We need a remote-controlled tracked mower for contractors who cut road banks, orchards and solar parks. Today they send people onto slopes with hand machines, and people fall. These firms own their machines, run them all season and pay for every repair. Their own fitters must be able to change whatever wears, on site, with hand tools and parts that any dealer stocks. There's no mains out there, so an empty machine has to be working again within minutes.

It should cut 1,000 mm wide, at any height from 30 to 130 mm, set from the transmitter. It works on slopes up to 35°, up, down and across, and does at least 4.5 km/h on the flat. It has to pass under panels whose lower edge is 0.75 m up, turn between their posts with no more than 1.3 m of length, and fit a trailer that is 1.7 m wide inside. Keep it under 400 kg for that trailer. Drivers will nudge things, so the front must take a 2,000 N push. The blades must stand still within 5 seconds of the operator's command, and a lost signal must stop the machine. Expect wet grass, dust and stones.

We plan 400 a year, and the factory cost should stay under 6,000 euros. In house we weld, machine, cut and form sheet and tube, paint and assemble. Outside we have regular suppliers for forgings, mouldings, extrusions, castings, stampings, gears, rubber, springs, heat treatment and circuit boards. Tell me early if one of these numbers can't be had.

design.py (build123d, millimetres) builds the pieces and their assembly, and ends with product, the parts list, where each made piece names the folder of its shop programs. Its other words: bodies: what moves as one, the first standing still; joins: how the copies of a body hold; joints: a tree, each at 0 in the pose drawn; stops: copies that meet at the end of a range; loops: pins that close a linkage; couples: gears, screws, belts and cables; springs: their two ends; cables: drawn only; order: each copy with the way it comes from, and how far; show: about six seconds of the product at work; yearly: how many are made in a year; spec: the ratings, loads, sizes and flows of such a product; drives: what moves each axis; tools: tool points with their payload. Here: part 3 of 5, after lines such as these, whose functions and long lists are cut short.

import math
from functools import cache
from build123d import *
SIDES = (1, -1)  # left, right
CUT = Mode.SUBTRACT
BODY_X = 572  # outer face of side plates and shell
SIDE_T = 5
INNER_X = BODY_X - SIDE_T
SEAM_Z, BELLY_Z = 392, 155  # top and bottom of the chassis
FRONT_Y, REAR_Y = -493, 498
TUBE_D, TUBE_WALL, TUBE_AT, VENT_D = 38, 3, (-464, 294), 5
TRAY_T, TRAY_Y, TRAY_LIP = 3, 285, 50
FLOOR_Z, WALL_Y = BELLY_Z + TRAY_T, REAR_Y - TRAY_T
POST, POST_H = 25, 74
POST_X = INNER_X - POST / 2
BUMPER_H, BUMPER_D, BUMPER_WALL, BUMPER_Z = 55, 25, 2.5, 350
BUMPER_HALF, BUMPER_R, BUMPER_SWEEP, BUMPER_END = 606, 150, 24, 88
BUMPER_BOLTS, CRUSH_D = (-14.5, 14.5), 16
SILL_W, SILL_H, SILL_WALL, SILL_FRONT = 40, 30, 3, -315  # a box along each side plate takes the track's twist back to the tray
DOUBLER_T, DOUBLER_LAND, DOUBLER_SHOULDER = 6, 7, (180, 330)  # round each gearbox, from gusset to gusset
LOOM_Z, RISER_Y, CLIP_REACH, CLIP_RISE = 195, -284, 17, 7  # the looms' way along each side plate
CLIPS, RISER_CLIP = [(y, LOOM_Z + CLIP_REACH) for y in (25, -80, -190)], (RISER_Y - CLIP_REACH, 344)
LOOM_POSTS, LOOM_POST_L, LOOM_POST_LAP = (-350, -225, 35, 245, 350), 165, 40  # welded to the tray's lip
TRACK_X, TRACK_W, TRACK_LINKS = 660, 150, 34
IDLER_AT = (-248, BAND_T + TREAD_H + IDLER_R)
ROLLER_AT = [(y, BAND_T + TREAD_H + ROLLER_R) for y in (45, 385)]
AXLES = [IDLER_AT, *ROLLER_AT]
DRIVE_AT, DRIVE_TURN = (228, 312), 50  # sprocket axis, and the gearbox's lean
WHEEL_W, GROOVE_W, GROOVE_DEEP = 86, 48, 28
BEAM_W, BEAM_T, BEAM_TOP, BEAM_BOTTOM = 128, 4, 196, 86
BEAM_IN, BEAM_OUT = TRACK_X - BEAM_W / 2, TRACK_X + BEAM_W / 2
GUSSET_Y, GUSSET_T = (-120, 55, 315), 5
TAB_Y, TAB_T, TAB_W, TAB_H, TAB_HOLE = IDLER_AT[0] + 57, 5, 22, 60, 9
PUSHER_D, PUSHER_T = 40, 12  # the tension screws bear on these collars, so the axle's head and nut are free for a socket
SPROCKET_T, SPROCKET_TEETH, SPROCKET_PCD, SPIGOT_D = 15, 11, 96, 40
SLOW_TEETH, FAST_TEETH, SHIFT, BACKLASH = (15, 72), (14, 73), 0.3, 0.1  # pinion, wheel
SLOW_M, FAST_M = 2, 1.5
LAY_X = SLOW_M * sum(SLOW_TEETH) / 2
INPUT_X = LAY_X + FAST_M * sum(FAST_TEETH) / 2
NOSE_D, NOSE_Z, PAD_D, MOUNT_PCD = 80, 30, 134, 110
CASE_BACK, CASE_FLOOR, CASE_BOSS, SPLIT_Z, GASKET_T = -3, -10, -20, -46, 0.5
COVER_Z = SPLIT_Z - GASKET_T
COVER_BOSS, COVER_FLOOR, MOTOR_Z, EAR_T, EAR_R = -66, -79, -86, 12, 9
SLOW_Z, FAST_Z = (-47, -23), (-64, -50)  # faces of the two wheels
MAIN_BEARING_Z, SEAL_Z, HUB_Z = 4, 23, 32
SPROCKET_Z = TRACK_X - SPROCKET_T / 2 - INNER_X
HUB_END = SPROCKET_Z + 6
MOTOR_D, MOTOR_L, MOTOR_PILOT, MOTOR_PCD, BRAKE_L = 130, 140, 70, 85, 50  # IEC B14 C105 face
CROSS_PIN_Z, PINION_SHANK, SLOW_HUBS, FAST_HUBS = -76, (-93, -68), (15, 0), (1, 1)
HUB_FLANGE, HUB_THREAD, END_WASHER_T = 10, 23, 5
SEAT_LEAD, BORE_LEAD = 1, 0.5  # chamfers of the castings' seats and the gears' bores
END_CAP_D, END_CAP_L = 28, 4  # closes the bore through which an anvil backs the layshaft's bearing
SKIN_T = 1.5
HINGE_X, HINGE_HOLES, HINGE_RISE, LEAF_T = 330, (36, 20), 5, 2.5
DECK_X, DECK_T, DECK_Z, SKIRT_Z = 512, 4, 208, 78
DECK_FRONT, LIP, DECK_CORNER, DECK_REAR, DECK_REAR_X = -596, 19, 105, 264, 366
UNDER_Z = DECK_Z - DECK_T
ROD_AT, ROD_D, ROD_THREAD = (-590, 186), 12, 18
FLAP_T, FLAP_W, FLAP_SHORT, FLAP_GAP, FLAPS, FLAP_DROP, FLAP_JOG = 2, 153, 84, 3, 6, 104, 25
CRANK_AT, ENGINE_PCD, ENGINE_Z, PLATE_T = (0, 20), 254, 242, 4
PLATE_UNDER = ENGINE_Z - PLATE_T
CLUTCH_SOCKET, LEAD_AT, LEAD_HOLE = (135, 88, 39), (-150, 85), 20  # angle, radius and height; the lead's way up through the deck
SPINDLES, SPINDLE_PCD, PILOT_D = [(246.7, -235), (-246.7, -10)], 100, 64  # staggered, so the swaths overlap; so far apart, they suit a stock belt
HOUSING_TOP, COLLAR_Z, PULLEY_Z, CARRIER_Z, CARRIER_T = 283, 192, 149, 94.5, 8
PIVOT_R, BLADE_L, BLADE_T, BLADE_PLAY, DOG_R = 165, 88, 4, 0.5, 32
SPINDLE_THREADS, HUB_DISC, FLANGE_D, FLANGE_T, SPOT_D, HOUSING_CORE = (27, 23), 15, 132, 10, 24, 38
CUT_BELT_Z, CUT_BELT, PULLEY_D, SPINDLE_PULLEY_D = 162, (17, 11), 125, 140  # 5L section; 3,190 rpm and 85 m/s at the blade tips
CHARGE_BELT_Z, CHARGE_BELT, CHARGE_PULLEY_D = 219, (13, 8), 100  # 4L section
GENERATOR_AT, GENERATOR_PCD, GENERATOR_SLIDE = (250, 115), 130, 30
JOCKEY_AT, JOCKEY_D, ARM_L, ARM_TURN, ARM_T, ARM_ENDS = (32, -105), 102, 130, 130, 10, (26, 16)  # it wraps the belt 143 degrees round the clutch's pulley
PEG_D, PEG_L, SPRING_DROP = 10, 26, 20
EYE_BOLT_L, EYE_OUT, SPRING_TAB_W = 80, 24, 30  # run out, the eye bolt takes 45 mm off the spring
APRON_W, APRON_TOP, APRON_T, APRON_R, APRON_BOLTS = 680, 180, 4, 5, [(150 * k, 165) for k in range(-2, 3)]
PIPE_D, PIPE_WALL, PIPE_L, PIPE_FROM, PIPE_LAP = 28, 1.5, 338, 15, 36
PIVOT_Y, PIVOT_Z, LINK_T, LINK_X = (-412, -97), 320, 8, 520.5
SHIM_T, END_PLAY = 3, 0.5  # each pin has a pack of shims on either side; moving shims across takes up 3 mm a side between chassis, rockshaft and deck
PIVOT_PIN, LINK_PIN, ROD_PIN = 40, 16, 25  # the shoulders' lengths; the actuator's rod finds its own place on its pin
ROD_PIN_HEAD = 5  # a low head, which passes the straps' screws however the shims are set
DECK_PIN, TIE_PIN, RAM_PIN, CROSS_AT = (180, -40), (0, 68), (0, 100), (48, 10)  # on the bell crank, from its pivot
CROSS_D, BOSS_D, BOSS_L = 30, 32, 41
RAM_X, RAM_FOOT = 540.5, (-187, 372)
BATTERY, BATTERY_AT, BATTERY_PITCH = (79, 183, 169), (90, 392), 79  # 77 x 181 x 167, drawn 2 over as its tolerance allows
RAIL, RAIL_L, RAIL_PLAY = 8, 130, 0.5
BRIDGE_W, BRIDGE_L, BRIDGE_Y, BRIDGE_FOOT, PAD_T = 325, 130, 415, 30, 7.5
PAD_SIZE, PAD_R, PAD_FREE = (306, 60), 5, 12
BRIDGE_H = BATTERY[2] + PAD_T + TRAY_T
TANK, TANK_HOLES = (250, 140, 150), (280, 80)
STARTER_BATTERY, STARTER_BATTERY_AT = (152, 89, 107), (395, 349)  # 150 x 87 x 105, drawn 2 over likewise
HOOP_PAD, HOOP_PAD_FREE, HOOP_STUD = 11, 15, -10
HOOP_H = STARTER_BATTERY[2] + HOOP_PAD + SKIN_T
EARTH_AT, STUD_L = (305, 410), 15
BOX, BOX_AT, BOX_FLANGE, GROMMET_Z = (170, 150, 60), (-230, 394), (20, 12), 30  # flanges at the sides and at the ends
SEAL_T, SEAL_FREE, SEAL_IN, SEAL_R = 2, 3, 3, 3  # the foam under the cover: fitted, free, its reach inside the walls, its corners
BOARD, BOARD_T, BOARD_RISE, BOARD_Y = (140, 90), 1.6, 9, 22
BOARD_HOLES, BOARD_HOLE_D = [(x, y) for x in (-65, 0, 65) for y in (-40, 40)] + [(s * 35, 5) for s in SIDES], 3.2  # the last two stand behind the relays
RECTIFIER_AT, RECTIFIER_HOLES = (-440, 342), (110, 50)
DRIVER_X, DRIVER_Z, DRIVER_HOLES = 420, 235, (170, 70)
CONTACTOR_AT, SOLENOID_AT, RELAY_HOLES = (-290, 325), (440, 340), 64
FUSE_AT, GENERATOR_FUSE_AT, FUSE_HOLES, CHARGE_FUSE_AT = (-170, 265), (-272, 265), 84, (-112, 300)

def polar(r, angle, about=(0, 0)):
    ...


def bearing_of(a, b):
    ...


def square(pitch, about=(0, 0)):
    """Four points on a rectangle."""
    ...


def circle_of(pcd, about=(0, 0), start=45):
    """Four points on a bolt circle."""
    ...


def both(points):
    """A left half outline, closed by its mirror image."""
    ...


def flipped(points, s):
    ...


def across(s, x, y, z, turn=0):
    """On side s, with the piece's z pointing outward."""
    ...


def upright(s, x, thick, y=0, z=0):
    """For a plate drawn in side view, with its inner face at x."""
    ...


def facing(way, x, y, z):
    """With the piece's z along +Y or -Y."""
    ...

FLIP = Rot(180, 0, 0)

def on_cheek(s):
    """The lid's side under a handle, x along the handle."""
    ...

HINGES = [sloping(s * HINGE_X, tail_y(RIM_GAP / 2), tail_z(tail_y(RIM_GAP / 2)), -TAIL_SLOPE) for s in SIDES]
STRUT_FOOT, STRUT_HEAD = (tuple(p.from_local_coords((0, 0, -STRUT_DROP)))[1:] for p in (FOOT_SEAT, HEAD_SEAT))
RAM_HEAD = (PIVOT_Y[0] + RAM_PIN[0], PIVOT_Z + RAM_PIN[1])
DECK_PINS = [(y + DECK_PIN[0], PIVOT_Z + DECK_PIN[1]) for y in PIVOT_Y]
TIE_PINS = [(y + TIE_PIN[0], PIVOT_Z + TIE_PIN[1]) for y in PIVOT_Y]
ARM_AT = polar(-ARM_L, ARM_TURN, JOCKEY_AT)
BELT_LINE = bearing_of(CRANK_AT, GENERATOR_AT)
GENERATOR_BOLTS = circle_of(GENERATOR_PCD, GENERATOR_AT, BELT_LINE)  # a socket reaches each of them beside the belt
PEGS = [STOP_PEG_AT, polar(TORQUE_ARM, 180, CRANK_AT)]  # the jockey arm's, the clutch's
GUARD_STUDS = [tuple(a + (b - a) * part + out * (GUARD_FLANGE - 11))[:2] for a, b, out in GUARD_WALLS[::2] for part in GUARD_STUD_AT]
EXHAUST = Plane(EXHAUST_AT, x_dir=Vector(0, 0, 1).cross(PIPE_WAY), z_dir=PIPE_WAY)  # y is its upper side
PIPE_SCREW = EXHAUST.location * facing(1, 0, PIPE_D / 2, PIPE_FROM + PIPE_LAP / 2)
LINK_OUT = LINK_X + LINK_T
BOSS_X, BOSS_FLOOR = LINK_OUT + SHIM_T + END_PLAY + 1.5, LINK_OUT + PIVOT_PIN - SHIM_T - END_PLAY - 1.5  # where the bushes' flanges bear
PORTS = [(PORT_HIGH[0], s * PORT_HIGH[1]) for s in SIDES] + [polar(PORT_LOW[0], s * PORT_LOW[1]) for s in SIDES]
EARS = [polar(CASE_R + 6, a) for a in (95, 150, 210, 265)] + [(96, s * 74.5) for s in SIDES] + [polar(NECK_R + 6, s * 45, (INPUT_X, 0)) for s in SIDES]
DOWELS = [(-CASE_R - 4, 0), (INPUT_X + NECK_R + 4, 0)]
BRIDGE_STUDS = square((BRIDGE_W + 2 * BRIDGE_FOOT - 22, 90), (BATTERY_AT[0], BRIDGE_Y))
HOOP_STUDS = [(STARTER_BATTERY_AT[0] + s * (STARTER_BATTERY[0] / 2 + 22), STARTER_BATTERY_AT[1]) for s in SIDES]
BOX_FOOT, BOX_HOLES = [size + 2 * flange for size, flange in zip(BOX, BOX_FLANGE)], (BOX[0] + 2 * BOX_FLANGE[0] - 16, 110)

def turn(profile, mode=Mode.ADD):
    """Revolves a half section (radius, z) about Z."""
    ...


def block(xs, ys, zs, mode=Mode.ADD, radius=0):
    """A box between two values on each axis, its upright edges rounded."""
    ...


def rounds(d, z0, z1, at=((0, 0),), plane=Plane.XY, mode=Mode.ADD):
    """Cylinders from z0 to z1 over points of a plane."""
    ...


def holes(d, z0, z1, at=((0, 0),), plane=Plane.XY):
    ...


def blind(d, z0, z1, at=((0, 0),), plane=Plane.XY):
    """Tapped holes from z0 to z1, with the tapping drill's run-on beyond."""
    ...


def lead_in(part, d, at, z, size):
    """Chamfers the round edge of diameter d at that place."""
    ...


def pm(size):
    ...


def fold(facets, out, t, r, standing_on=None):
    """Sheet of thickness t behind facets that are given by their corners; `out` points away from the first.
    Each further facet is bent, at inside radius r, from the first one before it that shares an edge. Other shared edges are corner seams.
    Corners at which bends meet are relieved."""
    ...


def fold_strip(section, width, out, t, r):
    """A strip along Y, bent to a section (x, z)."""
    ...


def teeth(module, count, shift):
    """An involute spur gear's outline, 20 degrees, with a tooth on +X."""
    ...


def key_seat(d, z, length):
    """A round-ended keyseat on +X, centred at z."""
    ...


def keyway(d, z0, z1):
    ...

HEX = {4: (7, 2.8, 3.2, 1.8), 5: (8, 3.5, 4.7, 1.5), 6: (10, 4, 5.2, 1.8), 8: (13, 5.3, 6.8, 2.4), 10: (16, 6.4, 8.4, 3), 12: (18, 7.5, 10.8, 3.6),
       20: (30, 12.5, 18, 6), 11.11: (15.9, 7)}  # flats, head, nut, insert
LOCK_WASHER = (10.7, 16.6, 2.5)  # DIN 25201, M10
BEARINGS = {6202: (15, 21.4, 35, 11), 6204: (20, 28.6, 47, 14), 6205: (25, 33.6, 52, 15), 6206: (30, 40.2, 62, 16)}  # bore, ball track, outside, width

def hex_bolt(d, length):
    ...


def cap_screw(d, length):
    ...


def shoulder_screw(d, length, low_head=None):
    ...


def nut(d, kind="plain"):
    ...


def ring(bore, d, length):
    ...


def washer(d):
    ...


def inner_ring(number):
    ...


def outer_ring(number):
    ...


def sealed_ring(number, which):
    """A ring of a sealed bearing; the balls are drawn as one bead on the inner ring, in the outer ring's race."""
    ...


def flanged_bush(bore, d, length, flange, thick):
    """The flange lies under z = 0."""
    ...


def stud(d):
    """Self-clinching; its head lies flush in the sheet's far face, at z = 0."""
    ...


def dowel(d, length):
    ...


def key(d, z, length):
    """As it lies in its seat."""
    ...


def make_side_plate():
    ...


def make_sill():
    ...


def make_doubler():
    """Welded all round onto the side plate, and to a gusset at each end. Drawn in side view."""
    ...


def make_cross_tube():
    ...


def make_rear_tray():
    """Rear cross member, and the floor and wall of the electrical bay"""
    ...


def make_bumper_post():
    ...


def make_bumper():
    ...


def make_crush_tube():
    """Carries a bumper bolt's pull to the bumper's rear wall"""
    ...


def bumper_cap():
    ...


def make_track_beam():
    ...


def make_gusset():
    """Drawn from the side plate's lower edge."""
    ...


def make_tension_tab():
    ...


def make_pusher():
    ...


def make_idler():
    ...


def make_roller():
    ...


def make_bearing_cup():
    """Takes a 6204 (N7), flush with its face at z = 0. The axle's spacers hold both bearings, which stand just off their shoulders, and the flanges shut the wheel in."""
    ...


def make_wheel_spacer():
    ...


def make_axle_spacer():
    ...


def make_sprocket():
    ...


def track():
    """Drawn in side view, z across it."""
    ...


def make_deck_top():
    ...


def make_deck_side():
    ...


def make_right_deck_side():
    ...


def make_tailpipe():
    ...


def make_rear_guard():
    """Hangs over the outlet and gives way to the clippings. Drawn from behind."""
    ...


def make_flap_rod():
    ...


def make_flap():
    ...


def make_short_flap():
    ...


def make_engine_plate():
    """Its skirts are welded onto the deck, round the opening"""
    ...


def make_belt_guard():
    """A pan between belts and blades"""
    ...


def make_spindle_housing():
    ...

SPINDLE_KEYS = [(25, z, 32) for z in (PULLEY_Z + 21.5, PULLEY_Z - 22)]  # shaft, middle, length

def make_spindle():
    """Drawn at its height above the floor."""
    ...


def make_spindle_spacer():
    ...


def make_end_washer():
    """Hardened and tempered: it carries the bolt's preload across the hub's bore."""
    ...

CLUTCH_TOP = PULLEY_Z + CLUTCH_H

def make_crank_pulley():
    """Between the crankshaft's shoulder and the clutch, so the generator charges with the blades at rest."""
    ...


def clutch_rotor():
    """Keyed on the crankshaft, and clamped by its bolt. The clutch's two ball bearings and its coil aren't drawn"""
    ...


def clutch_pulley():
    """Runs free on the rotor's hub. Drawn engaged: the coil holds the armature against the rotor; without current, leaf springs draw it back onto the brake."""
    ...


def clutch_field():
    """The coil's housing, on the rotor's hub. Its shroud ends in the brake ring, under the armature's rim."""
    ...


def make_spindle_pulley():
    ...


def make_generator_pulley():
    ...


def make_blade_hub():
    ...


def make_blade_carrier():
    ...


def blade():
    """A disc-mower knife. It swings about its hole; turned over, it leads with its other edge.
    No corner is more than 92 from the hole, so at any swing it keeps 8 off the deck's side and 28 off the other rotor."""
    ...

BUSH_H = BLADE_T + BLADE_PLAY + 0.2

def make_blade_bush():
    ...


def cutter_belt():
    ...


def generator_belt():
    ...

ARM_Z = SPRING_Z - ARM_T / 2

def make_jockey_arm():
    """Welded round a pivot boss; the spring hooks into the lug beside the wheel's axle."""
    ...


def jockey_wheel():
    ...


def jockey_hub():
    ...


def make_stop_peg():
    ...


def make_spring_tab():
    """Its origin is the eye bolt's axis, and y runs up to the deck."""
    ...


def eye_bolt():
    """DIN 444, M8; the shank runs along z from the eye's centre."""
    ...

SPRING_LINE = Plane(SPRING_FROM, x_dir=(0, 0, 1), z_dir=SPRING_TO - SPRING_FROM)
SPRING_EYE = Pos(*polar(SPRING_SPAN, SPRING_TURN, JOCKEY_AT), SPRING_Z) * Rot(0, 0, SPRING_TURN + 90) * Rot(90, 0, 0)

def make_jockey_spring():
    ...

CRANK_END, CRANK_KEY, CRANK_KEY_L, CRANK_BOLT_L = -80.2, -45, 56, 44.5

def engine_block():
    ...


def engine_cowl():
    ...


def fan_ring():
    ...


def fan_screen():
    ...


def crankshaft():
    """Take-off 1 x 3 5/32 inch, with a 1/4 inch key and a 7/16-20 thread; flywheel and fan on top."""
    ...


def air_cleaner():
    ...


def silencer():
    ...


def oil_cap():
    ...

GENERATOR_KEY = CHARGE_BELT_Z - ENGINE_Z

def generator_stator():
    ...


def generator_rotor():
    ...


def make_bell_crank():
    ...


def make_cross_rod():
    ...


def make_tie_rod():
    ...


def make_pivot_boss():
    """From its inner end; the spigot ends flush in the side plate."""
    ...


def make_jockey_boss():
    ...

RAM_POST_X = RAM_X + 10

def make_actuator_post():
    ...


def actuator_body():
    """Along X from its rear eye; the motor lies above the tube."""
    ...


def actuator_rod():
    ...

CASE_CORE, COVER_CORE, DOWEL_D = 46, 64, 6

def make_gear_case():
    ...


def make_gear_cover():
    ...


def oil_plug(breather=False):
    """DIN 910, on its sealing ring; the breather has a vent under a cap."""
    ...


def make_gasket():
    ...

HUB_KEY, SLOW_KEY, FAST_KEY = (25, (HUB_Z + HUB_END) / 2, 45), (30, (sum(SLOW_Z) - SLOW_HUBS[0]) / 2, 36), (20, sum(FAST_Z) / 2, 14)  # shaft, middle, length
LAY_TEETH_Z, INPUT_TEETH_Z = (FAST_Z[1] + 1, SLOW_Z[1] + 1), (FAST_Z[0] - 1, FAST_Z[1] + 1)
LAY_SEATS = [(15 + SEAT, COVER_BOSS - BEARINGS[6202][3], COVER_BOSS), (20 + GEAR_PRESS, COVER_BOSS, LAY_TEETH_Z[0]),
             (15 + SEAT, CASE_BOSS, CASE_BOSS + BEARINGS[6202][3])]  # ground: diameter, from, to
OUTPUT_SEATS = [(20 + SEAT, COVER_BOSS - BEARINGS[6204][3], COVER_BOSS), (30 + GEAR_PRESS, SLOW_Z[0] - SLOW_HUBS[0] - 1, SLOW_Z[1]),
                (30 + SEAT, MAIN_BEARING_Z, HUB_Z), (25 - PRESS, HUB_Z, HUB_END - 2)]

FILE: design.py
def make_output_shaft():
    (tail, low, _), (gear, start, _), (main, _, _), (hub, _, end) = [(d / 2, z0, z1) for d, z0, z1 in OUTPUT_SEATS]
    with BuildPart() as part:
        turn([(0, low), (tail - 1, low), (tail, low + 1), (tail, COVER_BOSS), (13, COVER_BOSS), (13, start), (gear - 1, start), (gear, start + 1), (gear, SLOW_Z[1]),
              (18, SLOW_Z[1]), (18, MAIN_BEARING_Z),
              (main, MAIN_BEARING_Z), (main, HUB_Z - 1), (main - 0.6, HUB_Z), (hub, HUB_Z), (hub, end - 1), (hub - 1, end), (0, end)])
        key_seat(*SLOW_KEY)
        key_seat(*HUB_KEY)
        blind(10, end, end - HUB_THREAD)
    return part.part


def gear_wheel(module, count, bore, face, hubs):
    ends = (-hubs[0], face + hubs[1])
    with BuildPart() as part:
        extrude(teeth(module, count, -SHIFT), face)
        rounds(bore + 16, *ends)
        holes(bore, *ends)
        for z in ends:
            lead_in(part, bore, (0, 0), z, BORE_LEAD)
        keyway(bore, *ends)
    return part.part


def make_output_gear():
    return gear_wheel(SLOW_M, SLOW_TEETH[1], 30, SLOW_Z[1] - SLOW_Z[0], SLOW_HUBS)


def make_lay_gear():
    return gear_wheel(FAST_M, FAST_TEETH[1], 20, FAST_Z[1] - FAST_Z[0], FAST_HUBS)


def make_layshaft():
    low, top, r, gear = LAY_SEATS[0][1], LAY_SEATS[2][2], LAY_SEATS[0][0] / 2, LAY_SEATS[1][0] / 2
    with BuildPart() as part:
        turn([(0, low), (r - 0.5, low), (r, low + 0.5), (r, COVER_BOSS), (gear - 0.5, COVER_BOSS), (gear, COVER_BOSS + 0.5), (gear, CASE_BOSS), (r, CASE_BOSS),
              (r, top - 0.5), (r - 0.5, top), (0, top)])
        extrude(teeth(SLOW_M, SLOW_TEETH[0], SHIFT).moved(Pos(0, 0, LAY_TEETH_Z[0])), LAY_TEETH_Z[1] - LAY_TEETH_Z[0])
        key_seat(*FAST_KEY)
    return part.part


def make_motor_pinion():
    end, collar = PINION_SHANK
    with BuildPart() as part:
        turn([(0, end), (5.5, end), (6, end + 0.5), (6, collar), (9, collar), (9, INPUT_TEETH_Z[0]), (0, INPUT_TEETH_Z[0])])
        mesh = Rot(0, 0, 180 / FAST_TEETH[0])  # an even count needs half a tooth's turn to face the wheel with a gap
        extrude(teeth(FAST_M, FAST_TEETH[0], SHIFT).moved(Pos(0, 0, INPUT_TEETH_Z[0]) * mesh), INPUT_TEETH_Z[1] - INPUT_TEETH_Z[0])
        holes(4, -6, 6, [(0, CROSS_PIN_Z)], Plane.YZ)
    return part.part


def make_sprocket_hub():
    flange = SPROCKET_Z - HUB_FLANGE
    with BuildPart() as part:
        turn([(13, HUB_Z), (23, HUB_Z), (24, HUB_Z + 1), (24, flange), (59, flange), (60, flange + 1), (60, SPROCKET_Z), (SPIGOT_D / 2, SPROCKET_Z),
              (SPIGOT_D / 2, HUB_END - 1), (SPIGOT_D / 2 - 1, HUB_END),
              (13, HUB_END), (12.5, HUB_END - 0.5), (12.5, HUB_Z + 0.5)])
        keyway(25, HUB_Z, HUB_END)
        holes(10, flange, SPROCKET_Z, circle_of(SPROCKET_PCD))  # M10
    return part.part


def shaft_seal():
    with BuildPart() as part:
        turn([(15, 0), (17, 0), (19, 5), (23.5, 5), (23.5, 0), (26, 0), (26, 7), (16, 7), (15, 2)])
    return part.part


def end_cap():
    """A steel cup in a rubber coat, open toward the bearing; its closed face lies at z = 0. The coat is 0.2 over, and drawn as fitted."""
    r = END_CAP_D / 2
    with BuildPart() as part:
        turn([(0, 0), (r, 0), (r, 0.5 - END_CAP_L), (r - 0.5, -END_CAP_L), (r - 1.5, -END_CAP_L), (r - 1.5, -1.5), (0, -1.5)])
    return part.part


MOTOR_END = MOTOR_Z - MOTOR_L


def motor_stator():
    pilot = MOTOR_PILOT / 2 - 0.01
    with BuildPart() as part:
        turn([(10.05, MOTOR_Z + 2.5), (pilot - 0.5, MOTOR_Z + 2.5), (pilot, MOTOR_Z + 2), (pilot, MOTOR_Z), (MOTOR_D / 2, MOTOR_Z), (MOTOR_D / 2, MOTOR_END),
              (10.05, MOTOR_END),
              (10.05, MOTOR_END + 16), (34, MOTOR_END + 16), (34, MOTOR_Z - 16), (10.05, MOTOR_Z - 16)])
        with BuildSketch(Plane.XY.offset(MOTOR_END + 14)):
            with PolarLocations(MOTOR_D / 2, 20, 9):
                Rectangle(14, 12)
        extrude(amount=MOTOR_L - 28, mode=CUT)
        holes(6, MOTOR_Z, MOTOR_Z - 14, circle_of(MOTOR_PCD))
        block((-80, -55), pm(44), (MOTOR_END + 16, MOTOR_END + 66), radius=4)  # plugs for phases, Hall sensors and brake
    return part.part


def motor_rotor():
    """With its magnets, and the brake disc on its tail."""
    with BuildPart() as part:
        turn([(6, -68), (10, -68), (10, MOTOR_Z - 18), (33, MOTOR_Z - 18), (33, MOTOR_END + 18), (10, MOTOR_END + 18), (10, MOTOR_END - 1), (44, MOTOR_END - 1),
              (44, MOTOR_END - 8), (0, MOTOR_END - 8), (0, -95), (6, -95)])
        holes(4, -10, 10, [(0, CROSS_PIN_Z)], Plane.YZ)
    return part.part


def motor_brake():
    with BuildPart() as part:
        turn([(46, MOTOR_END), (68, MOTOR_END), (68, MOTOR_END - BRAKE_L, 8), (0, MOTOR_END - BRAKE_L), (0, MOTOR_END - 44), (20, MOTOR_END - 44),
              (20, MOTOR_END - 8.3), (46, MOTOR_END - 8.3)])
    return part.part


# ================================================================ supply and controls
POST_AT = (20, 12 - BATTERY[1] / 2)  # a battery's terminals


def battery(size, posts):
    with BuildPart() as part:
        block(pm(size[0]), pm(size[1]), (0, size[2]), radius=4)
        rounds(12, size[2], size[2] + 8, posts)
    return part.part


def hat(span, high, foot):
    return [(-span / 2 - foot, 0), (-span / 2, 0), (-span / 2, high), (span / 2, high), (span / 2, 0), (span / 2 + foot, 0)]


def make_battery_bridge():
    """Clamps the batteries and carries the tank."""
    centre = (BATTERY_AT[0], BRIDGE_Y)
    with BuildPart() as part:
        fold_strip([(x, z or TRAY_T) for x, z in hat(BRIDGE_W - 2, BRIDGE_H, BRIDGE_FOOT)], BRIDGE_L, (0, 0, 1), TRAY_T, TRAY_T)
        holes(7, 0, TRAY_T, [(x - centre[0], y - centre[1]) for x, y in BRIDGE_STUDS])
        holes(6, BRIDGE_H - TRAY_T, BRIDGE_H, square(TANK_HOLES))
    return part.part


def make_battery_rail():
    with BuildPart() as part:
        Box(RAIL_L, RAIL, RAIL)
    return part.part


def make_loom_post():
    with BuildPart() as part:
        Box(LOOM_POST_L, RAIL, RAIL)
    return part.part


def make_battery_pad():
    """Drawn free; the bridge squeezes it onto the batteries."""
    with BuildPart() as part:
        block(pm(PAD_SIZE[0]), pm(PAD_SIZE[1]), (0, PAD_FREE), radius=PAD_R)
    return part.part


def make_battery_hoop():
    with BuildPart() as part:
        fold_strip([(x, z or SKIN_T) for x, z in hat(STARTER_BATTERY[0] + 2 * (SKIN_T + RAIL_PLAY), HOOP_H, 28)], 30, (0, 0, 1), SKIN_T, SKIN_T)
        holes(5.5, 0, SKIN_T, [(x - STARTER_BATTERY_AT[0], 0) for x, _ in HOOP_STUDS])
        holes(5, HOOP_H - SKIN_T, HOOP_H, [(HOOP_STUD, 0)])
    return part.part


def hoop_pad():
    """Drawn free; the hoop squeezes it."""
    with BuildPart() as part:
        block(pm(140), pm(25), (0, HOOP_PAD_FREE))
    return part.part


TANK_OUTLET, FILLER_AT, FILLER_D, FILLER_H = (-90, -40), (15, -150), 44, 20  # the neck reaches ahead of the electrical bay, and stands upright under the lid
NECK_DROP, NECK_BEND, CUP_D, CUP_H, DRAIN_AT, DRAIN_L = 36, 30, 100, 12, (-20, -135), 14  # the cup round it drains to the ground


def fuel_tank():
    w, d, h = TANK
    with BuildPart() as part:
        block(pm(w), pm(d), (0, h), radius=20)
        fillet(part.edges().group_by(Axis.Z)[-1], 15)
        block(pm(w - 2), pm(d - 2), (1, h - 15), CUT, radius=19)
        block(pm(TANK_HOLES[0] + 24), pm(TANK_HOLES[1] + 24), (0, 2), radius=6)
        holes(7, 0, 2, square(TANK_HOLES))
        rounds(CUP_D, h, h + CUP_H, [FILLER_AT])
        holes(CUP_D - 3, h + 1.5, h + CUP_H, [FILLER_AT])
        rounds(8, h - DRAIN_L, h, [DRAIN_AT])
        holes(6, h - DRAIN_L, h + 1.5, [DRAIN_AT])
        with BuildLine() as neck:
            FilletPolyline((FILLER_AT[0], 1 - d / 2, h - NECK_DROP), (*FILLER_AT, h - NECK_DROP), (*FILLER_AT, h + FILLER_H), radius=NECK_BEND)
        for size, mode in ((FILLER_D, Mode.ADD), (FILLER_D - 4, CUT)):
            with BuildSketch(Plane((*FILLER_AT, h + FILLER_H))):
                Circle(size / 2)
            sweep(path=neck.wire(), mode=mode)
        rounds(18, h, h + 20, [TANK_OUTLET])  # elbow of the pick-up hose, whose weight follows the petrol on a slope
    return part.part


def fuel_cap():
    with BuildPart() as part:
        turn([(0, 0), (FILLER_D / 2, 0), (FILLER_D / 2, -14), (30, -14), (30, 4, 5), (0, 7)])
    return part.part


def finned_unit(pitch, size, high):
    """A sealed, finned aluminium case on a foot plate, with its terminal strip on +Y."""
    w, d = size
    with BuildPart() as part:
        block(pm(pitch[0] + 14), pm(d), (0, 3), radius=4)
        block(pm(w), pm(d), (0, high))
        for k in range(int(w // 12)):
            block((6 - w / 2 + 12 * k, 12 - w / 2 + 12 * k), (-d / 2, d / 2), (high - 10, high), CUT)
        block(pm(w - 10), (d / 2, d / 2 + 10), (6, high - 14))
        holes(5.5, 0, 3, square(pitch))
    return part.part


def solenoid():
    """Coil can on a foot, studs upward."""
    with BuildPart() as part:
        block(pm(RELAY_HOLES + 16), pm(22), (0, 3), radius=4)
        rounds(44, -20, 26, [(0, 24)], Plane.XZ)
        block(pm(44), (20, 34), (6, 42), radius=3)
        rounds(8, -50, -34, [(s * 13, 24) for s in SIDES], Plane.XZ)
        holes(5.5, 0, 3, [(x, 0) for x in pm(RELAY_HOLES)])
    return part.part


def fuse_holder():
    with BuildPart() as part:
        block(pm(FUSE_HOLES + 14), pm(32), (0, 3), radius=4)
        block(pm(68), pm(32), (0, 30), radius=3)
        holes(5.5, 0, 3, [(x, 0) for x in pm(FUSE_HOLES)])
    return part.part


def blade_fuse():
    """In a capped holder, on a tab."""
    with BuildPart() as part:
        block((-7, 10), pm(14), (0, 2))
        block((9, 48), pm(16), (0, 22), radius=3)
        holes(5.5, 0, 2)
    return part.part


def cable_clip():
    """The loom runs through it along X."""
    eye = [(CLIP_REACH, CLIP_RISE)]
    with BuildPart() as part:
        block(pm(12), (-7, CLIP_REACH), (0, 2))
        rounds(2 * CLIP_RISE - 0.4, *pm(12), eye, Plane.YZ)
        holes(10, *pm(12), eye, Plane.YZ)
        holes(5.5, 0, 2)
    return part.part


def panel_unit(d, depth, bezel, high, knob=0):
    """Pushed through a hole of d from outside, and held by a ring nut."""
    with BuildPart() as part:
        turn([(0, -depth), (d / 2, -depth), (d / 2, 0), (bezel / 2, 0), (bezel / 2 - 1, high), (0, high)])
        if knob:
            block(pm(knob), pm(8), (high, high + 22), radius=3)
    return part.part

def make_control_cover():
    """A closed box, flanged all round. Its corners are welded tight; drawn open"""
    (w, d, h), t, (x, y) = BOX, SKIN_T, [size / 2 for size in BOX_FOOT]
    top = [(w / 2, -d / 2, h), (w / 2, d / 2, h)]
    side = [*top, (w / 2, d / 2, t), (w / 2, -d / 2, t)]
    foot = [side[2], side[3], (x, -d / 2, t), (x, d / 2, t)]
    ends = [both([p, (w / 2, p[1], t)]) for p in top]
    toes = [both([(w / 2, s * d / 2, t), (w / 2, s * y, t)]) for s in SIDES]
    with BuildPart() as part:
        fold([both(top), side, flipped(side, -1), foot, flipped(foot, -1), *ends, *toes], (0, 0, 1), t, t)
        holes(5.5, 0, t, square(BOX_HOLES))
        holes(30, d / 2 - t, d / 2, [(x, GROMMET_Z) for x in pm(80)], Plane.XZ)  # looms
    return part.part


SEAL_OPENING = [size - 2 * SEAL_IN for size in BOX[:2]]


def make_cover_seal():
    """Closed-cell foam, drawn free; the cover squeezes it by a third."""
    with BuildPart() as part:
        block(*map(pm, BOX_FOOT), (0, SEAL_FREE), radius=SEAL_R)
        block(*map(pm, SEAL_OPENING), (0, SEAL_FREE), CUT, radius=SEAL_R)
        holes(6, 0, SEAL_FREE, square(BOX_HOLES))
    return part.part


def grommet(hole, lip, wall=SKIN_T):
    r = hole / 2
    with BuildPart() as part:
        turn([(r - lip, -lip), (r + lip, -lip), (r + lip, 0), (r, 0), (r, wall), (r + lip, wall), (r + lip, wall + lip), (r - lip, wall + lip)])
    return part.part


def make_control_board():
    with BuildPart() as part:
        block(pm(BOARD[0]), pm(BOARD[1]), (0, BOARD_T))
        holes(BOARD_HOLE_D, 0, BOARD_T, BOARD_HOLES)
    return part.part


def receiver():
    with BuildPart() as part:
        block(pm(44), pm(26), (0, 15), radius=3)
    return part.part


# ================================================================ where the copies stand; left before right
def at(*points, z=0):
    return [Pos(*p, z) for p in points]


def under(*points, z=0):
    """Turned over, for what is fitted from below."""
    return [Pos(*p, z) * FLIP for p in points]


def on(frames, *places):
    return [frame * place for frame in frames for place in places]


def outward(x, points, turn=0):
    return [across(s, x, *p, turn) for s in SIDES for p in points]


def inward(x, points, turn=0):
    return [place * FLIP for place in outward(x, points, turn)]


def on_wall(points, depth=0):
    return [facing(-1, x, WALL_Y - depth, z) for x, z in points]


GEARBOXES = outward(INNER_X, [DRIVE_AT], DRIVE_TURN)
LAYSHAFTS, MOTORS = on(GEARBOXES, Pos(LAY_X, 0, 0)), on(GEARBOXES, Pos(INPUT_X, 0, 0))
STATORS = [place * Rot(0, 0, s * 90) for s, place in zip(SIDES, MOTORS)]  # plugs to the rear
WHEELS = outward(TRACK_X, AXLES)
BEARING_ENDS = [Pos(0, 0, WHEEL_W / 2 - BEARINGS[6204][3]), Pos(0, 0, -WHEEL_W / 2)]
TABS = [Plane((s * TRACK_X + face * BEAM_W / 2, TAB_Y, IDLER_AT[1]), x_dir=(face, 0, 0), z_dir=(0, 1, 0)).location for s in SIDES for face in (s, -s)]
ADJUSTER_L = 60
ADJUSTER_HEAD = IDLER_AT[0] + PUSHER_D / 2 + ADJUSTER_L - TAB_Y
OIL_PORTS = [[box * place for place in under(*[(x, s * y) for x, y in PORTS], z=MOTOR_Z)] for s, box in zip(SIDES, GEARBOXES)]  # filler, level, spare, drain
ROTORS = [Pos(*p, 0) * Rot(0, 0, angle) for p, angle in zip(SPINDLES, (20, 80))]
BLADES = on(ROTORS, *[Rot(0, 0, a) * Pos(PIVOT_R, 0, 0) for a in (0, 180)])
SPINDLE_BEARINGS = on(ROTORS, Pos(0, 0, COLLAR_Z + 8), Pos(0, 0, HOUSING_TOP - BEARINGS[6205][3]))
HOUSING_BOLTS = [p for centre in SPINDLES for p in circle_of(SPINDLE_PCD, centre)]
ENGINE, GENERATOR = Pos(*CRANK_AT, ENGINE_Z), Pos(*GENERATOR_AT, ENGINE_Z) * Rot(0, 0, BELT_LINE + 45)
CLUTCH = Pos(*CRANK_AT, PULLEY_Z)
PIVOTS = [(y, PIVOT_Z) for y in PIVOT_Y]
TIE_X = LINK_X - LINK_PIN + END_PLAY
RAM_TURN, STRUT_TURN = bearing_of(RAM_FOOT, RAM_HEAD), bearing_of(STRUT_FOOT, STRUT_HEAD)
FLAP_X = [DECK_X - 1 - FLAP_W - k * (FLAP_W + FLAP_GAP) for k in range(FLAPS)] + [1 - DECK_X]
HINGE_FRAMES, CHEEKS = [p.location for p in HINGES], [on_cheek(s).location for s in SIDES]
HINGE_SCREWS = square((HINGE_HOLES[0], 2 * HINGE_HOLES[1]))
BATTERIES = [(BATTERY_AT[0] + (k - 1.5) * BATTERY_PITCH, BATTERY_AT[1]) for k in range(4)]
BRIDGE_TOP, BOX_Z, HOOP_TOP = FLOOR_Z + BRIDGE_H, FLOOR_Z + SEAL_T, FLOOR_Z + HOOP_H
SUPPLY_FUSE = Pos(STARTER_BATTERY_AT[0] + HOOP_STUD, STARTER_BATTERY_AT[1], HOOP_TOP)
CLIP_SEATS = [Plane((s * INNER_X, *p), x_dir=(0, s, 0), z_dir=(-s, 0, 0)).location for s in SIDES for p in CLIPS]
RISER_SEATS = [Plane((s * INNER_X, *RISER_CLIP), x_dir=(0, 0, s), z_dir=(-s, 0, 0)).location for s in SIDES]
ALL_CLIPS = [*CLIP_SEATS[:len(CLIPS)], RISER_SEATS[0], *CLIP_SEATS[len(CLIPS):], RISER_SEATS[1]]
TANK_AT = (BATTERY_AT[0], BRIDGE_Y)
RAILS = square((2 * BATTERY_PITCH, BATTERY[1] + RAIL + 2 * RAIL_PLAY), BATTERY_AT) + [(STARTER_BATTERY_AT[0], STARTER_BATTERY_AT[1] + y)
        for y in pm(STARTER_BATTERY[1] + RAIL + 2 * RAIL_PLAY)]
STARTER_POSTS = [(s * 58, -28) for s in SIDES]
bumper_bend = Vector(polar(BUMPER_R, BUMPER_SWEEP - 90, (BUMPER_HALF, FRONT_Y - BUMPER_D / 2 + BUMPER_R)))
BUMPER_TIP = polar(BUMPER_END, BUMPER_SWEEP, tuple(bumper_bend))
BUMPER_ENDS = [Plane((s * BUMPER_TIP[0], BUMPER_TIP[1], BUMPER_Z), x_dir=(0, 0, 1), z_dir=(*flipped([polar(1, BUMPER_SWEEP)], s)[0], 0)) for s in SIDES]


def copies(shape, places):
    return [place * shape for place in places]


if __name__ == "__main__":
    assembly = Compound(children=[
        *copies(make_side_plate(), [upright(s, INNER_X, SIDE_T) for s in SIDES]),  # Side plate
        make_rear_tray(),  # Rear tray-1
        across(1, 0, *TUBE_AT) * make_cross_tube(),  # Cross tube-1
        *copies(make_loom_post(), [Pos(x, TRAY_Y - RAIL / 2, BELLY_Z + TRAY_LIP - LOOM_POST_LAP + LOOM_POST_L / 2) * Rot(0, 90, 0) for x in LOOM_POSTS]),  # Loom post
        *copies(stud(5), on(CLIP_SEATS, Pos(0, 0, -SIDE_T))),  # Clip stud
        *copies(hex_bolt(5, 16), outward(BODY_X, [RISER_CLIP])),  # Clip screw
        *copies(cable_clip(), ALL_CLIPS),  # Cable clip
        *copies(nut(5, "lock"), on(ALL_CLIPS, Pos(0, 0, 2))),  # Clip nut
        *copies(make_sill(), [facing(1, s * (INNER_X - SILL_W / 2), (SILL_FRONT + TRAY_Y) / 2, BELLY_Z + SILL_H / 2) for s in SIDES]),  # Sill
        *copies(make_doubler(), [upright(s, BODY_X, DOUBLER_T) for s in SIDES]),  # Doubler
        *copies(make_bumper_post(), [Pos(s * POST_X, FRONT_Y + POST / 2, SEAM_Z - POST_H / 2) for s in SIDES]),  # Bumper post
        *copies(make_pivot_boss(), outward(BOSS_X, PIVOTS)),  # Pivot boss
        *copies(make_actuator_post(), outward(RAM_POST_X, [RAM_FOOT])),  # Actuator post
        *copies(make_gusset(), [Plane((s * BODY_X, y + s * GUSSET_T / 2, BELLY_Z), x_dir=(s, 0, 0), z_dir=(0, -s, 0)).location for s in SIDES for y in GUSSET_Y]),  # Gusset
        *copies(make_track_beam(), [Pos(s * TRACK_X, 0, 0) for s in SIDES]),  # Track beam
        *copies(make_tension_tab(), TABS),  # Tension tab
        Pos(0, FRONT_Y - BUMPER_D / 2, BUMPER_Z) * make_bumper(),  # Bumper-1
        *copies(make_crush_tube(), [facing(-1, s * POST_X, FRONT_Y - BUMPER_WALL, BUMPER_Z + z) for s in SIDES for z in BUMPER_BOLTS]),  # Crush tube
        *copies(bumper_cap(), [p.location for p in BUMPER_ENDS]),  # Bumper cap
        *copies(hex_bolt(10, 50), [facing(-1, s * POST_X, FRONT_Y - BUMPER_D - 2, BUMPER_Z + z) for s in SIDES for z in BUMPER_BOLTS]),  # Bumper bolt
        *copies(washer(10), [facing(-1, s * POST_X, FRONT_Y - BUMPER_D, BUMPER_Z + z) for s in SIDES for z in BUMPER_BOLTS]),  # Bumper washer

        *copies(track(), [across(1, s * TRACK_X, 0, 0) for s in SIDES]),  # Track
        *copies(make_idler(), outward(TRACK_X, [IDLER_AT])),  # Idler
        *copies(make_roller(), outward(TRACK_X, ROLLER_AT)),  # Roller
        *copies(make_bearing_cup(), on(WHEELS, Pos(0, 0, WHEEL_W / 2), FLIP * Pos(0, 0, WHEEL_W / 2))),  # Bearing cup
        *copies(sealed_ring(6204, "outer"), on(WHEELS, *BEARING_ENDS)),  # Wheel bearing outer ring
        *copies(sealed_ring(6204, "inner"), on(WHEELS, *BEARING_ENDS)),  # Wheel bearing inner ring
        *copies(make_wheel_spacer(), on(WHEELS, Pos(0, 0, BEARINGS[6204][3] - WHEEL_W / 2))),  # Wheel spacer
        *copies(make_axle_spacer(), on(WHEELS, Pos(0, 0, WHEEL_W / 2), Pos(0, 0, BEAM_T - BEAM_W / 2))),  # Axle spacer
        *copies(hex_bolt(20, 160), inward(BEAM_IN, ROLLER_AT, 90)),  # Axle bolt
        *copies(washer(20), outward(BEAM_OUT, ROLLER_AT)),  # Axle washer
        *copies(hex_bolt(20, 180), inward(BEAM_IN - PUSHER_T, [IDLER_AT], 90)),  # Idler bolt
        *copies(make_pusher(), on(outward(TRACK_X, [IDLER_AT]), Pos(0, 0, BEAM_W / 2), Pos(0, 0, -BEAM_W / 2 - PUSHER_T))),  # Pusher
        *copies(nut(20, "lock"), [across(s, BEAM_OUT + (PUSHER_T if p == IDLER_AT else 3), *p, 90) for s in SIDES for p in AXLES]),  # Axle nut
        *copies(hex_bolt(8, ADJUSTER_L), on(TABS, Pos(TAB_HOLE, 0, ADJUSTER_HEAD))),  # Tension screw
        *copies(nut(8), on(TABS, Pos(TAB_HOLE, 0, TAB_T) * Rot(0, 0, 90), Pos(TAB_HOLE, 0, -HEX[8][2]) * Rot(0, 0, 90))),  # Tension nut

        *copies(make_gear_case(), GEARBOXES),  # Gear case
        *copies(make_gasket(), on(GEARBOXES, Pos(0, 0, COVER_Z))),  # Gasket
        *copies(make_gear_cover(), GEARBOXES),  # Gear cover
        *copies(dowel(DOWEL_D, 20), on(GEARBOXES, *at(*DOWELS, z=SPLIT_Z - 10))),  # Case dowel
        *copies(cap_screw(6, 25), on(GEARBOXES, *at(*EARS, z=SPLIT_Z + EAR_T))),  # Case screw
        *copies(hex_bolt(10, 30), on(GEARBOXES, *at(*circle_of(MOUNT_PCD), z=SIDE_T + DOUBLER_T))),  # Gearbox bolt
        *copies(oil_plug(breather=True), [ports[0] for ports in OIL_PORTS]),  # Breather
        *copies(oil_plug(), [port for ports in OIL_PORTS for port in ports[1:]]),  # Oil plug
        *copies(make_output_shaft(), GEARBOXES),  # Output shaft
        *copies(make_output_gear(), on(GEARBOXES, Pos(0, 0, SLOW_Z[0]))),  # Output gear
        *copies(key(*SLOW_KEY), GEARBOXES),  # Output gear key
        *copies(sealed_ring(6206, "outer"), on(GEARBOXES, Pos(0, 0, MAIN_BEARING_Z))),  # Main bearing outer ring
        *copies(sealed_ring(6206, "inner"), on(GEARBOXES, Pos(0, 0, MAIN_BEARING_Z))),  # Main bearing inner ring
        *copies(sealed_ring(6204, "outer"), on(GEARBOXES, Pos(0, 0, COVER_BOSS) * FLIP)),  # Tail bearing outer ring
        *copies(sealed_ring(6204, "inner"), on(GEARBOXES, Pos(0, 0, COVER_BOSS) * FLIP)),  # Tail bearing inner ring
        *copies(shaft_seal(), on(GEARBOXES, Pos(0, 0, SEAL_Z))),  # Shaft seal
        *copies(end_cap(), on(GEARBOXES, Pos(LAY_X, 0, CASE_BACK - SEAT_LEAD))),  # End cap
        *copies(make_layshaft(), LAYSHAFTS),  # Layshaft
        *copies(make_lay_gear(), on(LAYSHAFTS, Pos(0, 0, FAST_Z[0]))),  # Lay gear
        *copies(key(*FAST_KEY), LAYSHAFTS),  # Lay gear key
        *copies(outer_ring(6202), on(LAYSHAFTS, Pos(0, 0, CASE_BOSS), Pos(0, 0, COVER_BOSS) * FLIP)),  # Lay bearing outer ring
        *copies(inner_ring(6202), on(LAYSHAFTS, Pos(0, 0, CASE_BOSS), Pos(0, 0, COVER_BOSS) * FLIP)),  # Lay bearing inner ring
        *copies(make_motor_pinion(), MOTORS),  # Motor pinion
        *copies(ring(2.4, 4, 20), on(MOTORS, across(1, -10, 0, CROSS_PIN_Z))),  # Pinion pin
        *copies(motor_stator(), STATORS),  # Motor stator
        *copies(motor_rotor(), MOTORS),  # Motor rotor
        *copies(motor_brake(), MOTORS),  # Motor brake
        *copies(cap_screw(6, 16), on(MOTORS, *at(*circle_of(MOTOR_PCD), z=COVER_FLOOR))),  # Motor screw
        *copies(make_sprocket_hub(), GEARBOXES),  # Sprocket hub
        *copies(key(*HUB_KEY), GEARBOXES),  # Hub key
        *copies(make_end_washer(), on(GEARBOXES, Pos(0, 0, HUB_END)) + at(*SPINDLES, z=HOUSING_TOP) + under(CRANK_AT, z=PULLEY_Z) + under(GENERATOR_AT, z=CHARGE_BELT_Z - 11)),  # End washer
        *copies(hex_bolt(10, 25), on(GEARBOXES, Pos(0, 0, HUB_END + END_WASHER_T))),  # Hub bolt
        *copies(make_sprocket(), on(GEARBOXES, Pos(0, 0, SPROCKET_Z))),  # Sprocket
        *copies(hex_bolt(10, 25), on(GEARBOXES, *at(*circle_of(SPROCKET_PCD), z=SPROCKET_Z + SPROCKET_T))),  # Sprocket bolt

        make_deck_top(),  # Deck top-1
        upright(1, DECK_X, DECK_T) * make_deck_side(),  # Deck side-1
        upright(-1, DECK_X, DECK_T) * make_right_deck_side(),  # Right deck side-1
        facing(-1, 0, DECK_REAR + APRON_T, 0) * make_rear_guard(),  # Rear guard-1
        *copies(washer(6), [facing(1, x, DECK_REAR + APRON_T, z) for x, z in APRON_BOLTS]),  # Rear guard washer
        *copies(hex_bolt(6, 20), [facing(1, x, DECK_REAR + APRON_T + 1.6, z) for x, z in APRON_BOLTS]),  # Rear guard bolt
        *copies(nut(6, "lock"), [facing(-1, x, DECK_REAR - DECK_T, z) for x, z in APRON_BOLTS]),  # Rear guard nut
        make_engine_plate(),  # Engine plate-1
        Pos(*LEAD_AT, UNDER_Z) * grommet(LEAD_HOLE, 3, DECK_T),  # Deck grommet-1
        across(1, 0, *ROD_AT) * make_flap_rod(),  # Flap rod-1
        *copies(make_flap(), [across(1, x, *ROD_AT) for x in FLAP_X[:-1]]),  # Flap
        across(1, FLAP_X[-1], *ROD_AT) * make_short_flap(),  # Short flap-1
        *copies(hex_bolt(8, 20), outward(DECK_X + DECK_T + 1.6, [ROD_AT])),  # Rod bolt
        *copies(washer(8), outward(DECK_X + DECK_T, [ROD_AT])),  # Rod washer
        make_belt_guard(),  # Belt guard-1
        *copies(stud(6), under(*GUARD_STUDS, z=DECK_Z)),  # Guard stud
        *copies(nut(6, "lock"), under(*GUARD_STUDS, z=UNDER_Z - SKIN_T)),  # Guard nut
        *copies(make_spindle_housing(), at(*SPINDLES, z=DECK_Z)),  # Spindle housing
        *copies(hex_bolt(10, 30), at(*HOUSING_BOLTS, z=DECK_Z + FLANGE_T)),  # Housing bolt
        *copies(nut(10, "lock"), under(*HOUSING_BOLTS, z=UNDER_Z)),  # Housing nut
        *copies(make_spindle(), ROTORS),  # Spindle
        *copies(sealed_ring(6205, "outer"), SPINDLE_BEARINGS),  # Spindle bearing outer ring
        *copies(sealed_ring(6205, "inner"), SPINDLE_BEARINGS),  # Spindle bearing inner ring
        *copies(make_spindle_spacer(), at(*SPINDLES, z=COLLAR_Z + 8 + BEARINGS[6205][3])),  # Spindle spacer
        *copies(hex_bolt(10, 25), at(*SPINDLES, z=HOUSING_TOP + END_WASHER_T)),  # Spindle bolt
        *copies(key(25, 0, SPINDLE_KEYS[0][2]), on(ROTORS, *[Pos(0, 0, z) for _, z, _ in SPINDLE_KEYS])),  # Spindle key
        *copies(make_spindle_pulley(), on(ROTORS, Pos(0, 0, PULLEY_Z))),  # Spindle pulley
        *copies(make_blade_hub(), on(ROTORS, Pos(0, 0, CARRIER_Z + CARRIER_T))),  # Blade hub
        *copies(make_blade_carrier(), on(ROTORS, Pos(0, 0, CARRIER_Z))),  # Blade carrier
        *copies(hex_bolt(10, 20), on(ROTORS, *under((0, DOG_R), (0, -DOG_R), z=CARRIER_Z))),  # Carrier screw
        *copies(washer(12), under(*SPINDLES, z=CARRIER_Z)),  # Carrier washer
        *copies(hex_bolt(12, 35), under(*SPINDLES, z=CARRIER_Z - 2.5)),  # Carrier bolt
        *copies(blade(), on(BLADES, Pos(0, 0, CARRIER_Z - BLADE_PLAY - BLADE_T))),  # Blade
        *copies(make_blade_bush(), on(BLADES, Pos(0, 0, CARRIER_Z - BUSH_H))),  # Blade bush
        *copies(hex_bolt(12, 35), on(BLADES, Pos(0, 0, CARRIER_Z - BUSH_H - 4) * FLIP)),  # Blade bolt
        *copies(nut(12, "lock"), on(BLADES, Pos(0, 0, CARRIER_Z + CARRIER_T))),  # Blade nut

        ENGINE * engine_block(),  # Engine block-1
        ENGINE * crankshaft(),  # Crankshaft-1
        ENGINE * engine_cowl(),  # Engine cowl-1
        ENGINE * Pos(0, 0, 280) * fan_ring(),  # Fan ring-1
        ENGINE * Pos(0, 0, 280) * fan_screen(),  # Fan screen-1
        ENGINE * air_cleaner(),  # Air cleaner-1
        ENGINE * silencer(),  # Silencer-1
        EXHAUST.offset(PIPE_FROM + PIPE_L / 2).location * make_tailpipe(),  # Tailpipe-1
        PIPE_SCREW * hex_bolt(5, 10),  # Tailpipe screw-1
        ENGINE * Pos(-152, 72, 232) * oil_cap(),  # Oil cap-1
        *copies(ring(*LOCK_WASHER), under(*circle_of(ENGINE_PCD, CRANK_AT), z=PLATE_UNDER)),  # Engine lock washer
        *copies(hex_bolt(10, 25), under(*circle_of(ENGINE_PCD, CRANK_AT), z=PLATE_UNDER - LOCK_WASHER[2])),  # Engine bolt
        ENGINE * key(25.4, CRANK_KEY, CRANK_KEY_L),  # Crank key-1
        Pos(*CRANK_AT, CLUTCH_TOP) * make_crank_pulley(),  # Crank pulley-1
        CLUTCH * clutch_rotor(),  # Clutch rotor-1
        CLUTCH * clutch_pulley(),  # Clutch pulley-1
        CLUTCH * clutch_field(),  # Clutch field-1
        Pos(*CRANK_AT, PULLEY_Z - END_WASHER_T) * FLIP * hex_bolt(11.11, CRANK_BOLT_L),  # Crank bolt-1
        GENERATOR * generator_stator(),  # Generator stator-1
        GENERATOR * generator_rotor(),  # Generator rotor-1
        *copies(washer(8), under(*GENERATOR_BOLTS, z=PLATE_UNDER)),  # Generator washer
        *copies(hex_bolt(8, 20), under(*GENERATOR_BOLTS, z=PLATE_UNDER - 1.6)),  # Generator bolt
        GENERATOR * key(20, GENERATOR_KEY, 16),  # Generator key-1
        GENERATOR * Pos(0, 0, GENERATOR_KEY - 11) * make_generator_pulley(),  # Generator pulley-1
        GENERATOR * Pos(0, 0, GENERATOR_KEY - 16) * FLIP * hex_bolt(10, 20),  # Pulley bolt-1
        Pos(0, 0, CUT_BELT_Z) * cutter_belt(),  # Cutter belt-1
        Pos(0, 0, CHARGE_BELT_Z) * generator_belt(),  # Generator belt-1
        Pos(*ARM_AT, ARM_Z) * Rot(0, 0, ARM_TURN) * make_jockey_arm(),  # Jockey arm-1
        Pos(*JOCKEY_AT, CUT_BELT_Z) * jockey_wheel(),  # Jockey wheel-1
        Pos(*JOCKEY_AT, CUT_BELT_Z) * jockey_hub(),  # Jockey hub-1
        Pos(*JOCKEY_AT, CUT_BELT_Z - 13) * FLIP * hex_bolt(10, 45),  # Jockey bolt-1
        Pos(*ARM_AT, UNDER_Z - 2) * FLIP * make_jockey_boss(),  # Jockey boss-1
        Pos(*ARM_AT, UNDER_Z - 45) * FLIP * shoulder_screw(16, 45),  # Jockey screw-1
        Pos(*ARM_AT, DECK_Z) * nut(12, "lock"),  # Jockey nut-1
        *copies(make_stop_peg(), at(*PEGS, z=DECK_Z - PEG_L / 2)),  # Stop peg
        SPRING_EYE * Pos(0, 0, EYE_OUT) * make_spring_tab(),  # Spring tab-1
        SPRING_EYE * eye_bolt(),  # Eye bolt-1
        *copies(nut(8), [SPRING_EYE * Pos(0, 0, EYE_OUT + z) for z in (-HEX[8][2], TAB_T)]),  # Eye nut
        SPRING_LINE.location * make_jockey_spring(),  # Jockey spring-1

        *copies(make_bell_crank(), [upright(s, LINK_X, LINK_T, *p) for s in SIDES for p in PIVOTS]),  # Bell crank
        across(1, 0, PIVOT_Y[0] + CROSS_AT[0], PIVOT_Z + CROSS_AT[1]) * make_cross_rod(),  # Cross rod-1
        *copies(make_tie_rod(), [upright(s, TIE_X, LINK_T, *TIE_PINS[0]) for s in SIDES]),  # Tie rod
        *copies(flanged_bush(16, 20, 12, 24, 1.5), outward(BOSS_X, PIVOTS) + inward(BOSS_FLOOR, PIVOTS) + under(ARM_AT, z=UNDER_Z - 2) + at(ARM_AT, z=UNDER_Z - 2 - BOSS_L)),  # Pivot bush
        *copies(shoulder_screw(16, PIVOT_PIN), outward(LINK_OUT + PIVOT_PIN, PIVOTS)),  # Pivot screw
        *copies(ring(16.1, 22, SHIM_T), outward(LINK_OUT, PIVOTS) + inward(LINK_OUT + PIVOT_PIN, PIVOTS)),  # Pivot shim
        *copies(nut(12, "thin"), inward(LINK_X, PIVOTS)),  # Pivot nut
        *copies(flanged_bush(12, 14, 9, 20, 1), outward(LINK_X, DECK_PINS) + inward(TIE_X + LINK_T, TIE_PINS)),  # Link bush
        *copies(shoulder_screw(12, LINK_PIN), outward(DECK_X + DECK_T + LINK_PIN, DECK_PINS) + inward(LINK_X - LINK_PIN, TIE_PINS)),  # Link screw
        *copies(ring(12.1, 18, SHIM_T), outward(DECK_X + DECK_T, DECK_PINS) + inward(DECK_X + DECK_T + LINK_PIN, DECK_PINS)),  # Link shim
        *copies(ring(12.1, 18, 2 * SHIM_T), inward(LINK_X, TIE_PINS)),  # Tie shim
        *copies(nut(10, "lock"), inward(DECK_X, DECK_PINS)),  # Link nut
        *copies(nut(10, "thin"), outward(LINK_OUT, TIE_PINS) + inward(LINK_X, [RAM_HEAD])),  # Crank nut
        *copies(actuator_body(), [across(-1, -s * RAM_X, *RAM_FOOT, RAM_TURN) for s in SIDES]),  # Actuator body
        *copies(actuator_rod(), [across(-1, -s * RAM_X, *RAM_HEAD, RAM_TURN) for s in SIDES]),  # Actuator rod
        *copies(shoulder_screw(12, 20), inward(RAM_POST_X - 20, [RAM_FOOT])),  # Actuator screw
        *copies(shoulder_screw(12, ROD_PIN, ROD_PIN_HEAD), outward(LINK_OUT + ROD_PIN, [RAM_HEAD])),  # Rod screw

        *copies(battery(BATTERY, [(s * POST_AT[0], POST_AT[1]) for s in SIDES]), at(*BATTERIES, z=FLOOR_Z)),  # Battery
        *copies(make_battery_rail(), at(*RAILS, z=FLOOR_Z + RAIL / 2)),  # Battery rail
        Pos(*TANK_AT, FLOOR_Z) * make_battery_bridge(),  # Battery bridge-1
        Pos(*TANK_AT, BRIDGE_TOP - TRAY_T) * FLIP * make_battery_pad(),  # Battery pad-1
        *copies(stud(6), at(*BRIDGE_STUDS, z=BELLY_Z)),  # Bridge stud

        *copies(nut(6, "lock"), at(*BRIDGE_STUDS, z=FLOOR_Z + TRAY_T)),  # Bridge nut
        *copies(stud(6), at(*square(TANK_HOLES, TANK_AT), z=BRIDGE_TOP - TRAY_T)),  # Tank stud
        *copies(nut(6, "lock"), at(*square(TANK_HOLES, TANK_AT), z=BRIDGE_TOP + 2)),  # Tank nut
        Pos(*EARTH_AT, BELLY_Z) * stud(6),  # Earth stud-1
        Pos(*EARTH_AT, FLOOR_Z) * nut(6, "lock"),  # Earth nut-1
        Pos(*TANK_AT, BRIDGE_TOP) * fuel_tank(),  # Fuel tank-1
        Pos(*TANK_AT, BRIDGE_TOP) * Pos(*FILLER_AT, TANK[2] + FILLER_H) * fuel_cap(),  # Fuel cap-1
        Pos(*STARTER_BATTERY_AT, FLOOR_Z) * battery(STARTER_BATTERY, STARTER_POSTS),  # Starter battery-1
        Pos(*STARTER_BATTERY_AT, FLOOR_Z) * make_battery_hoop(),  # Battery hoop-1
        Pos(*STARTER_BATTERY_AT, HOOP_TOP - SKIN_T) * FLIP * hoop_pad(),  # Hoop pad-1
        SUPPLY_FUSE * Pos(0, 0, -SKIN_T) * stud(5),  # Hoop stud-1
        SUPPLY_FUSE * blade_fuse(),  # Supply fuse-1
        SUPPLY_FUSE * Pos(0, 0, 2) * nut(5, "lock"),  # Fuse nut-1
        on_wall([CHARGE_FUSE_AT])[0] * Rot(0, 0, 90) * blade_fuse(),  # Charge fuse-1
        Pos(*RECTIFIER_AT, FLOOR_Z) * finned_unit(RECTIFIER_HOLES, (92, 70), 40),  # Rectifier-1
        *copies(finned_unit(DRIVER_HOLES, (152, 90), 45), on_wall([(s * DRIVER_X, DRIVER_Z) for s in SIDES])),  # Motor driver
        on_wall([CONTACTOR_AT])[0] * solenoid(),  # Contactor-1
